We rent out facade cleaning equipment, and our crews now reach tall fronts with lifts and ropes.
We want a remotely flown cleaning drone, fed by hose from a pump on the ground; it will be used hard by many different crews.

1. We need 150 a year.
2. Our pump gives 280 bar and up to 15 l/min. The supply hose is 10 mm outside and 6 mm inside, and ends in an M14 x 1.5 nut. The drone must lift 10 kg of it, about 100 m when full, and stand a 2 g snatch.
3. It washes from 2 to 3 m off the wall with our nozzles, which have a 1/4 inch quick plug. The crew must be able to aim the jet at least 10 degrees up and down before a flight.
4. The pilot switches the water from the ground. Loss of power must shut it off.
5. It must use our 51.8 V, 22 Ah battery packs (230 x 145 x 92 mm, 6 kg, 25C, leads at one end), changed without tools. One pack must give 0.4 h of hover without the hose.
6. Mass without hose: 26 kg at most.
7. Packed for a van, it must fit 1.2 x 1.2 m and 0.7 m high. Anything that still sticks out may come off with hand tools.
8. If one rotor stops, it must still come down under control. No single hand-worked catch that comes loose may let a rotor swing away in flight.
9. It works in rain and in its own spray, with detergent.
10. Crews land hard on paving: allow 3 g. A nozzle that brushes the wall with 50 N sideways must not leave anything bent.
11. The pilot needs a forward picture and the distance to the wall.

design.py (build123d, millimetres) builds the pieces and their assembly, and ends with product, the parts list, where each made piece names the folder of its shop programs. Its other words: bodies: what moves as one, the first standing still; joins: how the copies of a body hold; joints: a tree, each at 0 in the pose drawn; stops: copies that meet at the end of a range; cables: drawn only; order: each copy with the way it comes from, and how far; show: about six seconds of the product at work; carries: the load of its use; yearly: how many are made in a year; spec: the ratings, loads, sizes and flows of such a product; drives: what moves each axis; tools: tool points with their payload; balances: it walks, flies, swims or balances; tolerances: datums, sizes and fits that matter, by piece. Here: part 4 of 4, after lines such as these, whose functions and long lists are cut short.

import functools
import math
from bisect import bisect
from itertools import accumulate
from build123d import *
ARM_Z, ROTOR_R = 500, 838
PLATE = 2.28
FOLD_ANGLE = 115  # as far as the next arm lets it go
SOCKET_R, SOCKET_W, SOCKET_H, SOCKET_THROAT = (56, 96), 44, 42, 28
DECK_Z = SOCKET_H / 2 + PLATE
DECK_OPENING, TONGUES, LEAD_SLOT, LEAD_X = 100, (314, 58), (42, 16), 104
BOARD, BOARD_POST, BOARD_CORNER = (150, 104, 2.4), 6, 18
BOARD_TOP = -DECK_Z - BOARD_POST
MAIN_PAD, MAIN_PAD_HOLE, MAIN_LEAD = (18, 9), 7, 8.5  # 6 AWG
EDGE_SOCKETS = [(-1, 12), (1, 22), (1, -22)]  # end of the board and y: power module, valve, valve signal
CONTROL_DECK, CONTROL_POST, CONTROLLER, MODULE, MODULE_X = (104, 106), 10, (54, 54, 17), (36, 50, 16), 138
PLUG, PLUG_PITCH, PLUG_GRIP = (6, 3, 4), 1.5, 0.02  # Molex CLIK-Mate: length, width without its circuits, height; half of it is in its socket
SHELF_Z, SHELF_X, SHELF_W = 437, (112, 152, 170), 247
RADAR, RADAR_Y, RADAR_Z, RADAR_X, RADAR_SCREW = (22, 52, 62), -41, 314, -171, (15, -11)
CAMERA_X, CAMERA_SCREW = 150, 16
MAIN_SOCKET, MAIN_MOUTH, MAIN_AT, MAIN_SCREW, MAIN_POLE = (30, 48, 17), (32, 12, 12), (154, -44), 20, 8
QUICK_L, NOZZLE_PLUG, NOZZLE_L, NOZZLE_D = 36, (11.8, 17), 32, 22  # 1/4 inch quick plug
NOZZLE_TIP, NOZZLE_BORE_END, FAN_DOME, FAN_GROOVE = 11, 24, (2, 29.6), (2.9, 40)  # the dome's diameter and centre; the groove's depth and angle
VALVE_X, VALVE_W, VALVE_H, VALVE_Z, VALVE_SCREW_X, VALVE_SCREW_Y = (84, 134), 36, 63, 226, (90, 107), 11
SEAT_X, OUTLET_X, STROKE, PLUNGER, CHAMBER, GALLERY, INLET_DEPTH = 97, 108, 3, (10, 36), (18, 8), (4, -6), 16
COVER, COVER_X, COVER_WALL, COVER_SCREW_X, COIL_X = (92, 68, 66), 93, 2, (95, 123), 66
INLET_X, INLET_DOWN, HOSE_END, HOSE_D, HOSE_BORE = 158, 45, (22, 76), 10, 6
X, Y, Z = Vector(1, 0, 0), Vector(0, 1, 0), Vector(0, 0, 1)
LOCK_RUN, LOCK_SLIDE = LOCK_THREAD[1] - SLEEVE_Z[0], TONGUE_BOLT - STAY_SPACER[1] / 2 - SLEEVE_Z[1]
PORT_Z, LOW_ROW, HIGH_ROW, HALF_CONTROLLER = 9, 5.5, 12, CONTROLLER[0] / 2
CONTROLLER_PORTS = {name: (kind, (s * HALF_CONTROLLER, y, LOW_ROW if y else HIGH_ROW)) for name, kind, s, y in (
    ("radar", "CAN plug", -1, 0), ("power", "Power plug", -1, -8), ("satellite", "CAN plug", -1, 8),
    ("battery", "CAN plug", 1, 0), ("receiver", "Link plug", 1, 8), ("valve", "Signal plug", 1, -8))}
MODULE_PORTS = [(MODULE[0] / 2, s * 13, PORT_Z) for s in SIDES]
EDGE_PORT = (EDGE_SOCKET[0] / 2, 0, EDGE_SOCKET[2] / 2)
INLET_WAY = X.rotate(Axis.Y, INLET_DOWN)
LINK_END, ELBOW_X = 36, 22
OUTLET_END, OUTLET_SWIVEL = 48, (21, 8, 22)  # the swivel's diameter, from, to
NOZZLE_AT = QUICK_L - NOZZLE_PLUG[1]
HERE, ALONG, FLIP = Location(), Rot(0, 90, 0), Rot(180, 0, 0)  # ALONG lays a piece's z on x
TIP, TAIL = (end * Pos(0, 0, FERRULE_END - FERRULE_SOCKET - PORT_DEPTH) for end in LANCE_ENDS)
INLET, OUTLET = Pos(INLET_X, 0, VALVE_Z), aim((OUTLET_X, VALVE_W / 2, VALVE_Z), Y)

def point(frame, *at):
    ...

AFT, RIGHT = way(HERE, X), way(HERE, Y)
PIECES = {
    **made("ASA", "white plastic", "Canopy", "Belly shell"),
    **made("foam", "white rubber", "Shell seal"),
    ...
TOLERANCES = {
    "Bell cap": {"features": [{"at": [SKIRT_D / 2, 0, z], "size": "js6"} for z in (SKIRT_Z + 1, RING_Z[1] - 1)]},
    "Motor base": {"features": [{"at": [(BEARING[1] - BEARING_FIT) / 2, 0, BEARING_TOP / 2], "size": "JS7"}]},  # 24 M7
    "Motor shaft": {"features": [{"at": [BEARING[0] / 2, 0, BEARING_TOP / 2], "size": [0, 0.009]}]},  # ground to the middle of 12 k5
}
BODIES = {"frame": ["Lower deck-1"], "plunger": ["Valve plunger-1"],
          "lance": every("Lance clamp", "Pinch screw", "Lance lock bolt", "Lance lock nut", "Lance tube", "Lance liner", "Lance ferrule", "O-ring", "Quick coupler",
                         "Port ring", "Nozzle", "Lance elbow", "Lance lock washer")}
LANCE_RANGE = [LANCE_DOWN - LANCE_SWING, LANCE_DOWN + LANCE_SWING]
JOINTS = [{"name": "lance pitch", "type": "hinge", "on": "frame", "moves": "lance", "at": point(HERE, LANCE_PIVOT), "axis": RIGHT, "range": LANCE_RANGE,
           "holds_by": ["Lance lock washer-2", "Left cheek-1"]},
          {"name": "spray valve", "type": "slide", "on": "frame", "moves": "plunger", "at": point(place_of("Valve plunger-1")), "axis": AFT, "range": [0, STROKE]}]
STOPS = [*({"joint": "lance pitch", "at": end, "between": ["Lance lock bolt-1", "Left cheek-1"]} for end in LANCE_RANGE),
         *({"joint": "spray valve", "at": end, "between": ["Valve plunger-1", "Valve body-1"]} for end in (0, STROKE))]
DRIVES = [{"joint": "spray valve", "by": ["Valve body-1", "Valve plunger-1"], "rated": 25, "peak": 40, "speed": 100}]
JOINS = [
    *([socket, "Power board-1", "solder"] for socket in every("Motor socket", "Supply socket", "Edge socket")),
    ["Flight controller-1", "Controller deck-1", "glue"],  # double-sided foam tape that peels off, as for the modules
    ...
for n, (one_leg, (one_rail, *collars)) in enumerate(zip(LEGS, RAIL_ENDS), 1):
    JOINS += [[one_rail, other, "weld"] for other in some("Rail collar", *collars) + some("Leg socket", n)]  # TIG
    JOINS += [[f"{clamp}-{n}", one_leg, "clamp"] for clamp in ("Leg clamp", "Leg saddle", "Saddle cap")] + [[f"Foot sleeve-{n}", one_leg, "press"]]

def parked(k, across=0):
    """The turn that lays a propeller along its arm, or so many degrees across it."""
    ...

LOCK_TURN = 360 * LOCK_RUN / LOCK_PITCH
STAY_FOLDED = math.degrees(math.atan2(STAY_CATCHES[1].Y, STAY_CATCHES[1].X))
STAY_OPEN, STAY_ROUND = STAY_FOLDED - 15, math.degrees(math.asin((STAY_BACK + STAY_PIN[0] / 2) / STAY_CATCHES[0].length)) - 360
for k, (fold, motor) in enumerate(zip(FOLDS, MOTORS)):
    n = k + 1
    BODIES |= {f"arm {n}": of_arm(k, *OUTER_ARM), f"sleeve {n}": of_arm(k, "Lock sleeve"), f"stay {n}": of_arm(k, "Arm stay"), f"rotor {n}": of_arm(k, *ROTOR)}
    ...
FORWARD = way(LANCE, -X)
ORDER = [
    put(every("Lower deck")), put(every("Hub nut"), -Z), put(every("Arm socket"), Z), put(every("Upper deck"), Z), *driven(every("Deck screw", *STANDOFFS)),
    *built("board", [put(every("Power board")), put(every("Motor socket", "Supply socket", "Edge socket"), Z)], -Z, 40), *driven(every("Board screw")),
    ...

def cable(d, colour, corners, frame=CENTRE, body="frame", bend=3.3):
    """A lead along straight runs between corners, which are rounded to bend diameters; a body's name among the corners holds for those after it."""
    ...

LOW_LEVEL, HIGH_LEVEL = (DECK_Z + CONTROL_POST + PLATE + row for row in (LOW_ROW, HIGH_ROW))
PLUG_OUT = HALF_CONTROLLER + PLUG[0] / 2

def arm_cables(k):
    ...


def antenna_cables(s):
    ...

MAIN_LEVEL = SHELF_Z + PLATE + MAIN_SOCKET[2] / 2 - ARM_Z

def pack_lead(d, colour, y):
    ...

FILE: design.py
def battery_cables(s, colour):
    y, pad, low = MAIN_AT[1] + s * MAIN_POLE, (MAIN_PAD[0], s * MAIN_PAD[1]), MAIN_LEVEL - 9
    return [pack_lead(MAIN_LEAD, colour, y),
            cable(MAIN_LEAD, colour, [(MAIN_AT[0] - MAIN_SOCKET[0] / 2, y, MAIN_LEVEL), (100, y, MAIN_LEVEL - 3), (*pad, low), (*pad, BOARD_TOP - BOARD[2])])]

def at_port(name, out=0):
    """The back of a plug in the flight controller, or a point so far before it."""
    x, y, z = CONTROLLER_PORTS[name][1]
    return math.copysign(PLUG_OUT + out, x), y, DECK_Z + CONTROL_POST + PLATE + z


MODULE_FACE = MODULE_X - MODULE[0] / 2
MODULE_PLUG, MODULE_Y, MODULE_LEVEL, UNDER_LEVEL = MODULE_FACE - PLUG[0] / 2, MODULE_PORTS[0][1], DECK_Z + PORT_Z, SOCKET_H / 2 - PORT_Z
EDGE_PLUG, EDGE_LEVEL = (BOARD[0] + PLUG[0]) / 2, BOARD_TOP + EDGE_PORT[2]
(_, AUX_Y), (_, VALVE_Y), (_, GATE_Y) = EDGE_SOCKETS
LINK_FROM = point(OUTLET, 0, 0, OUTLET_END)
LINK_SPAN = point(TAIL, 0, VALVE_W / 2 + OUTLET_END, ELBOW_X) - LINK_FROM
CABLES = [
    *(lead for k in range(6) for lead in arm_cables(k)), *antenna_cables(1), *antenna_cables(-1), *battery_cables(-1, "red"), *battery_cables(1, "black"),
    cable(3, "red", [(-EDGE_PLUG, AUX_Y, EDGE_LEVEL), (-LEAD_X, AUX_Y, EDGE_LEVEL), (-LEAD_X, MODULE_Y, UNDER_LEVEL), (-MODULE_PLUG, MODULE_Y, UNDER_LEVEL)]),  # board to power module
    cable(3, "black", [(-MODULE_PLUG, -MODULE_Y, UNDER_LEVEL), (-LEAD_X, -MODULE_Y, UNDER_LEVEL), (-LEAD_X, -MODULE_Y, LOW_LEVEL), at_port("power")]),  # module to controller
    *(cable(3, "black", [(s * MODULE_PLUG, MODULE_Y, MODULE_LEVEL), (s * LEAD_X, MODULE_Y, MODULE_LEVEL), at_port(name, 40), at_port(name)])
      for s, name in ((-1, "satellite"), (1, "receiver"))),
    cable(2.5, "white", [at_port("valve"), (LEAD_X - 4, -16, LOW_LEVEL), (LEAD_X, -16, EDGE_LEVEL), (EDGE_PLUG, GATE_Y, EDGE_LEVEL)]),  # valve signal
    pack_lead(3, "black", MAIN_AT[1]),
    cable(3, "black", [(MAIN_AT[0], MAIN_AT[1] + MAIN_SOCKET[1] / 2, MAIN_LEVEL), (MAIN_AT[0], 0, MAIN_LEVEL), (LEAD_X + 3, 0, MAIN_LEVEL),
                       (LEAD_X + 3, 0, HIGH_LEVEL), at_port("battery")]),  # fuel gauge to controller
    cable(3.5, "black", [(EDGE_PLUG, VALVE_Y, EDGE_LEVEL), (LEAD_X - 1, 0, EDGE_LEVEL + 1), (LEAD_X - 1, 0, -57), (LEAD_X, 86, -57), (LEAD_X, 86, -195), (COIL_X, 0, -205),
                         (COIL_X, 0, VALVE_Z + 28 - ARM_Z)]),  # valve coil
    cable(3, "black", [(13 - CAMERA_X, -6, SHELF_Z - 17 - ARM_Z), (3 - LEAD_X, 0, SHELF_Z - 17 - ARM_Z), (3 - LEAD_X, 0, 14), (LEAD_X - 30, 0, 14), (LEAD_X - 1, -9, 12),
                       (LEAD_X - 1, -9, MODULE_LEVEL + 1), (MODULE_PLUG, -MODULE_Y, MODULE_LEVEL)]),  # camera to receiver
    cable(3, "black", [(RADAR_X - RADAR[0] / 2, RADAR_Y, RADAR_Z + RADAR[2] / 2 - ARM_Z), (RADAR_X - RADAR[0] / 2, RADAR_Y, -142), (-LEAD_X - 3, 0, -142),
                       (-LEAD_X - 3, 0, HIGH_LEVEL), at_port("radar")]),  # radar to controller
    {"d": 9, "finish": "#4a2024 rubber", "through": [["frame", LINK_FROM, RIGHT], ["frame", LINK_FROM + (LINK_SPAN + RIGHT * LINK_SPAN.length) / 2, LINK_SPAN.normalized()],
                                                     ["lance", point(TAIL, 0, LINK_END, ELBOW_X), -RIGHT]]},  # link hose, thermoplastic, 400 bar, bends to R35
    cable(HOSE_D, "black", [*(INLET.position + INLET_WAY * (HOSE_END[1] + run) for run in (0, 45)), (268, 0, HOSE_D / 2), (400, 0, HOSE_D / 2)], HERE, bend=8),  # to the ground pump
]


def on_all(joint, value):
    return {joint.format(n): value for n in range(1, 7)}


def spun(turns):
    """Neighbouring rotors turn against each other, and come to rest across their arms."""
    return {f"rotor {k + 1}": parked(k, 90) + 360 * (-turns - 1 if k % 2 else turns) for k in range(6)}


SHOW = [
    {"move": spun(3), "seconds": 1.5, "steady": True},  # washing
    {"move": {**spun(5), "spray valve": STROKE}, "seconds": 1, "steady": True},  # the jet is shut off for landing
    {"move": {"lance pitch": LANCE_RANGE[1], **on_all("stay {}", STAY_OPEN), **on_all("lock {}.turn", LOCK_TURN), **on_all("lock {}.slide", LOCK_RUN)}, "seconds": 0.6},
    {"move": {**on_all("lock {}.slide", LOCK_SLIDE), **on_all("blade {}a", 90), **on_all("blade {}b", -90)}, "seconds": 0.5},
    {"move": on_all("fold {}", FOLD_ANGLE), "seconds": 1},
    {"move": on_all("stay {}", STAY_FOLDED), "seconds": 0.3},  # folded and hooked for the next site
    {"move": on_all("stay {}", STAY_OPEN), "seconds": 0.3},
    {"move": on_all("fold {}", 0), "seconds": 1},
    {"move": {**on_all("lock {}.slide", LOCK_RUN), **on_all("blade {}a", 0), **on_all("blade {}b", 0)}, "seconds": 0.5},
    {"move": {"lance pitch": 0, **on_all("stay {}", 0), **on_all("lock {}.turn", 0), **on_all("lock {}.slide", 0)}, "seconds": 0.6},
    {"move": {**spun(7), "spray valve": 0}, "seconds": 1, "steady": True},
]
product = {
    "name": "Six-rotor facade washing drone",
    "yearly": 150,
    "pieces": PIECES,
    "bodies": BODIES,
    "joins": JOINS,
    "joints": JOINTS,
    "stops": STOPS,
    "drives": DRIVES,
    "tools": [{"on": "Nozzle-1", "at": point(TIP, 0, 0, NOZZLE_AT + NOZZLE_L), "payload_kg": 0},
              {"on": "Inlet swivel-1", "at": point(INLET), "payload_kg": 10}],  # 100 m of full hose
    "balances": True,
    # Rails
    #   12 V 2 A and 5 V 3 A: 100 V power module, behind the board's 97 V clamp and a 2 A fuse; passed on by the flight controller's ports
    # Loads
    #   six motors, 57 A each at 6 N m, 4000 rpm and 85 %, held to 60 A on a sagging pack: XT60, two 12 AWG leads in the arm, 80 A speed controller,
    #     three phase leads; sensorless, no brake
    #   six throttle leads: flight controller to speed controller; six lamps: the speed controller's lamp output
    #   valve coil, 0.3 A: MOSFET on the power board, on while an open-drain output of the flight controller grounds its 5 V input; shut without power
    #   battery's gauge (volts, amps, charge, heat), satellite module and radar: CAN ports of the flight controller; camera: the receiver; antennas: four coaxial leads
    #   stop: the handset's motor cut reaches all speed controllers through receiver and flight controller
    "cables": CABLES,
    "tolerances": TOLERANCES,
    "order": ORDER,
    "show": SHOW,
    "carries": [{"on": ["Inlet swivel-1"], "newtons": 100}],
    "spec": {
        "grams": 26000,
        "volts": 51.8,
        "watts": 3160,
        "run_hours": 0.36,
        "loads": [{"on": "Nozzle-1", "newtons": 120, "way": -FORWARD},  # twice the recoil
                  {"on": "Nozzle-1", "newtons": 50, "way": RIGHT},  # it brushes the wall
                  {"on": "Hose end-1", "newtons": 200, "way": -Z},  # the full hose at 2 g
                  {"on": "Pod housing-5", "newtons": 147, "way": Z}],  # full thrust
        "flows": [{"of": "water", "bar": 280, "in": point(INLET, INLET_WAY * (HOSE_END[1] - 2)), "out": point(OUTLET, 0, 0, OUTLET_END - 2),
                   "open": {"spray valve": 0}, "shut": {"spray valve": STROKE}, "bore": 2.5},
                  {"of": "water", "bar": 280, "in": point(TAIL, 0, LINK_END - 2, ELBOW_X), "out": point(TIP, 0, 0, NOZZLE_AT + FAN_DOME[1]), "bore": 1}],
    },
}
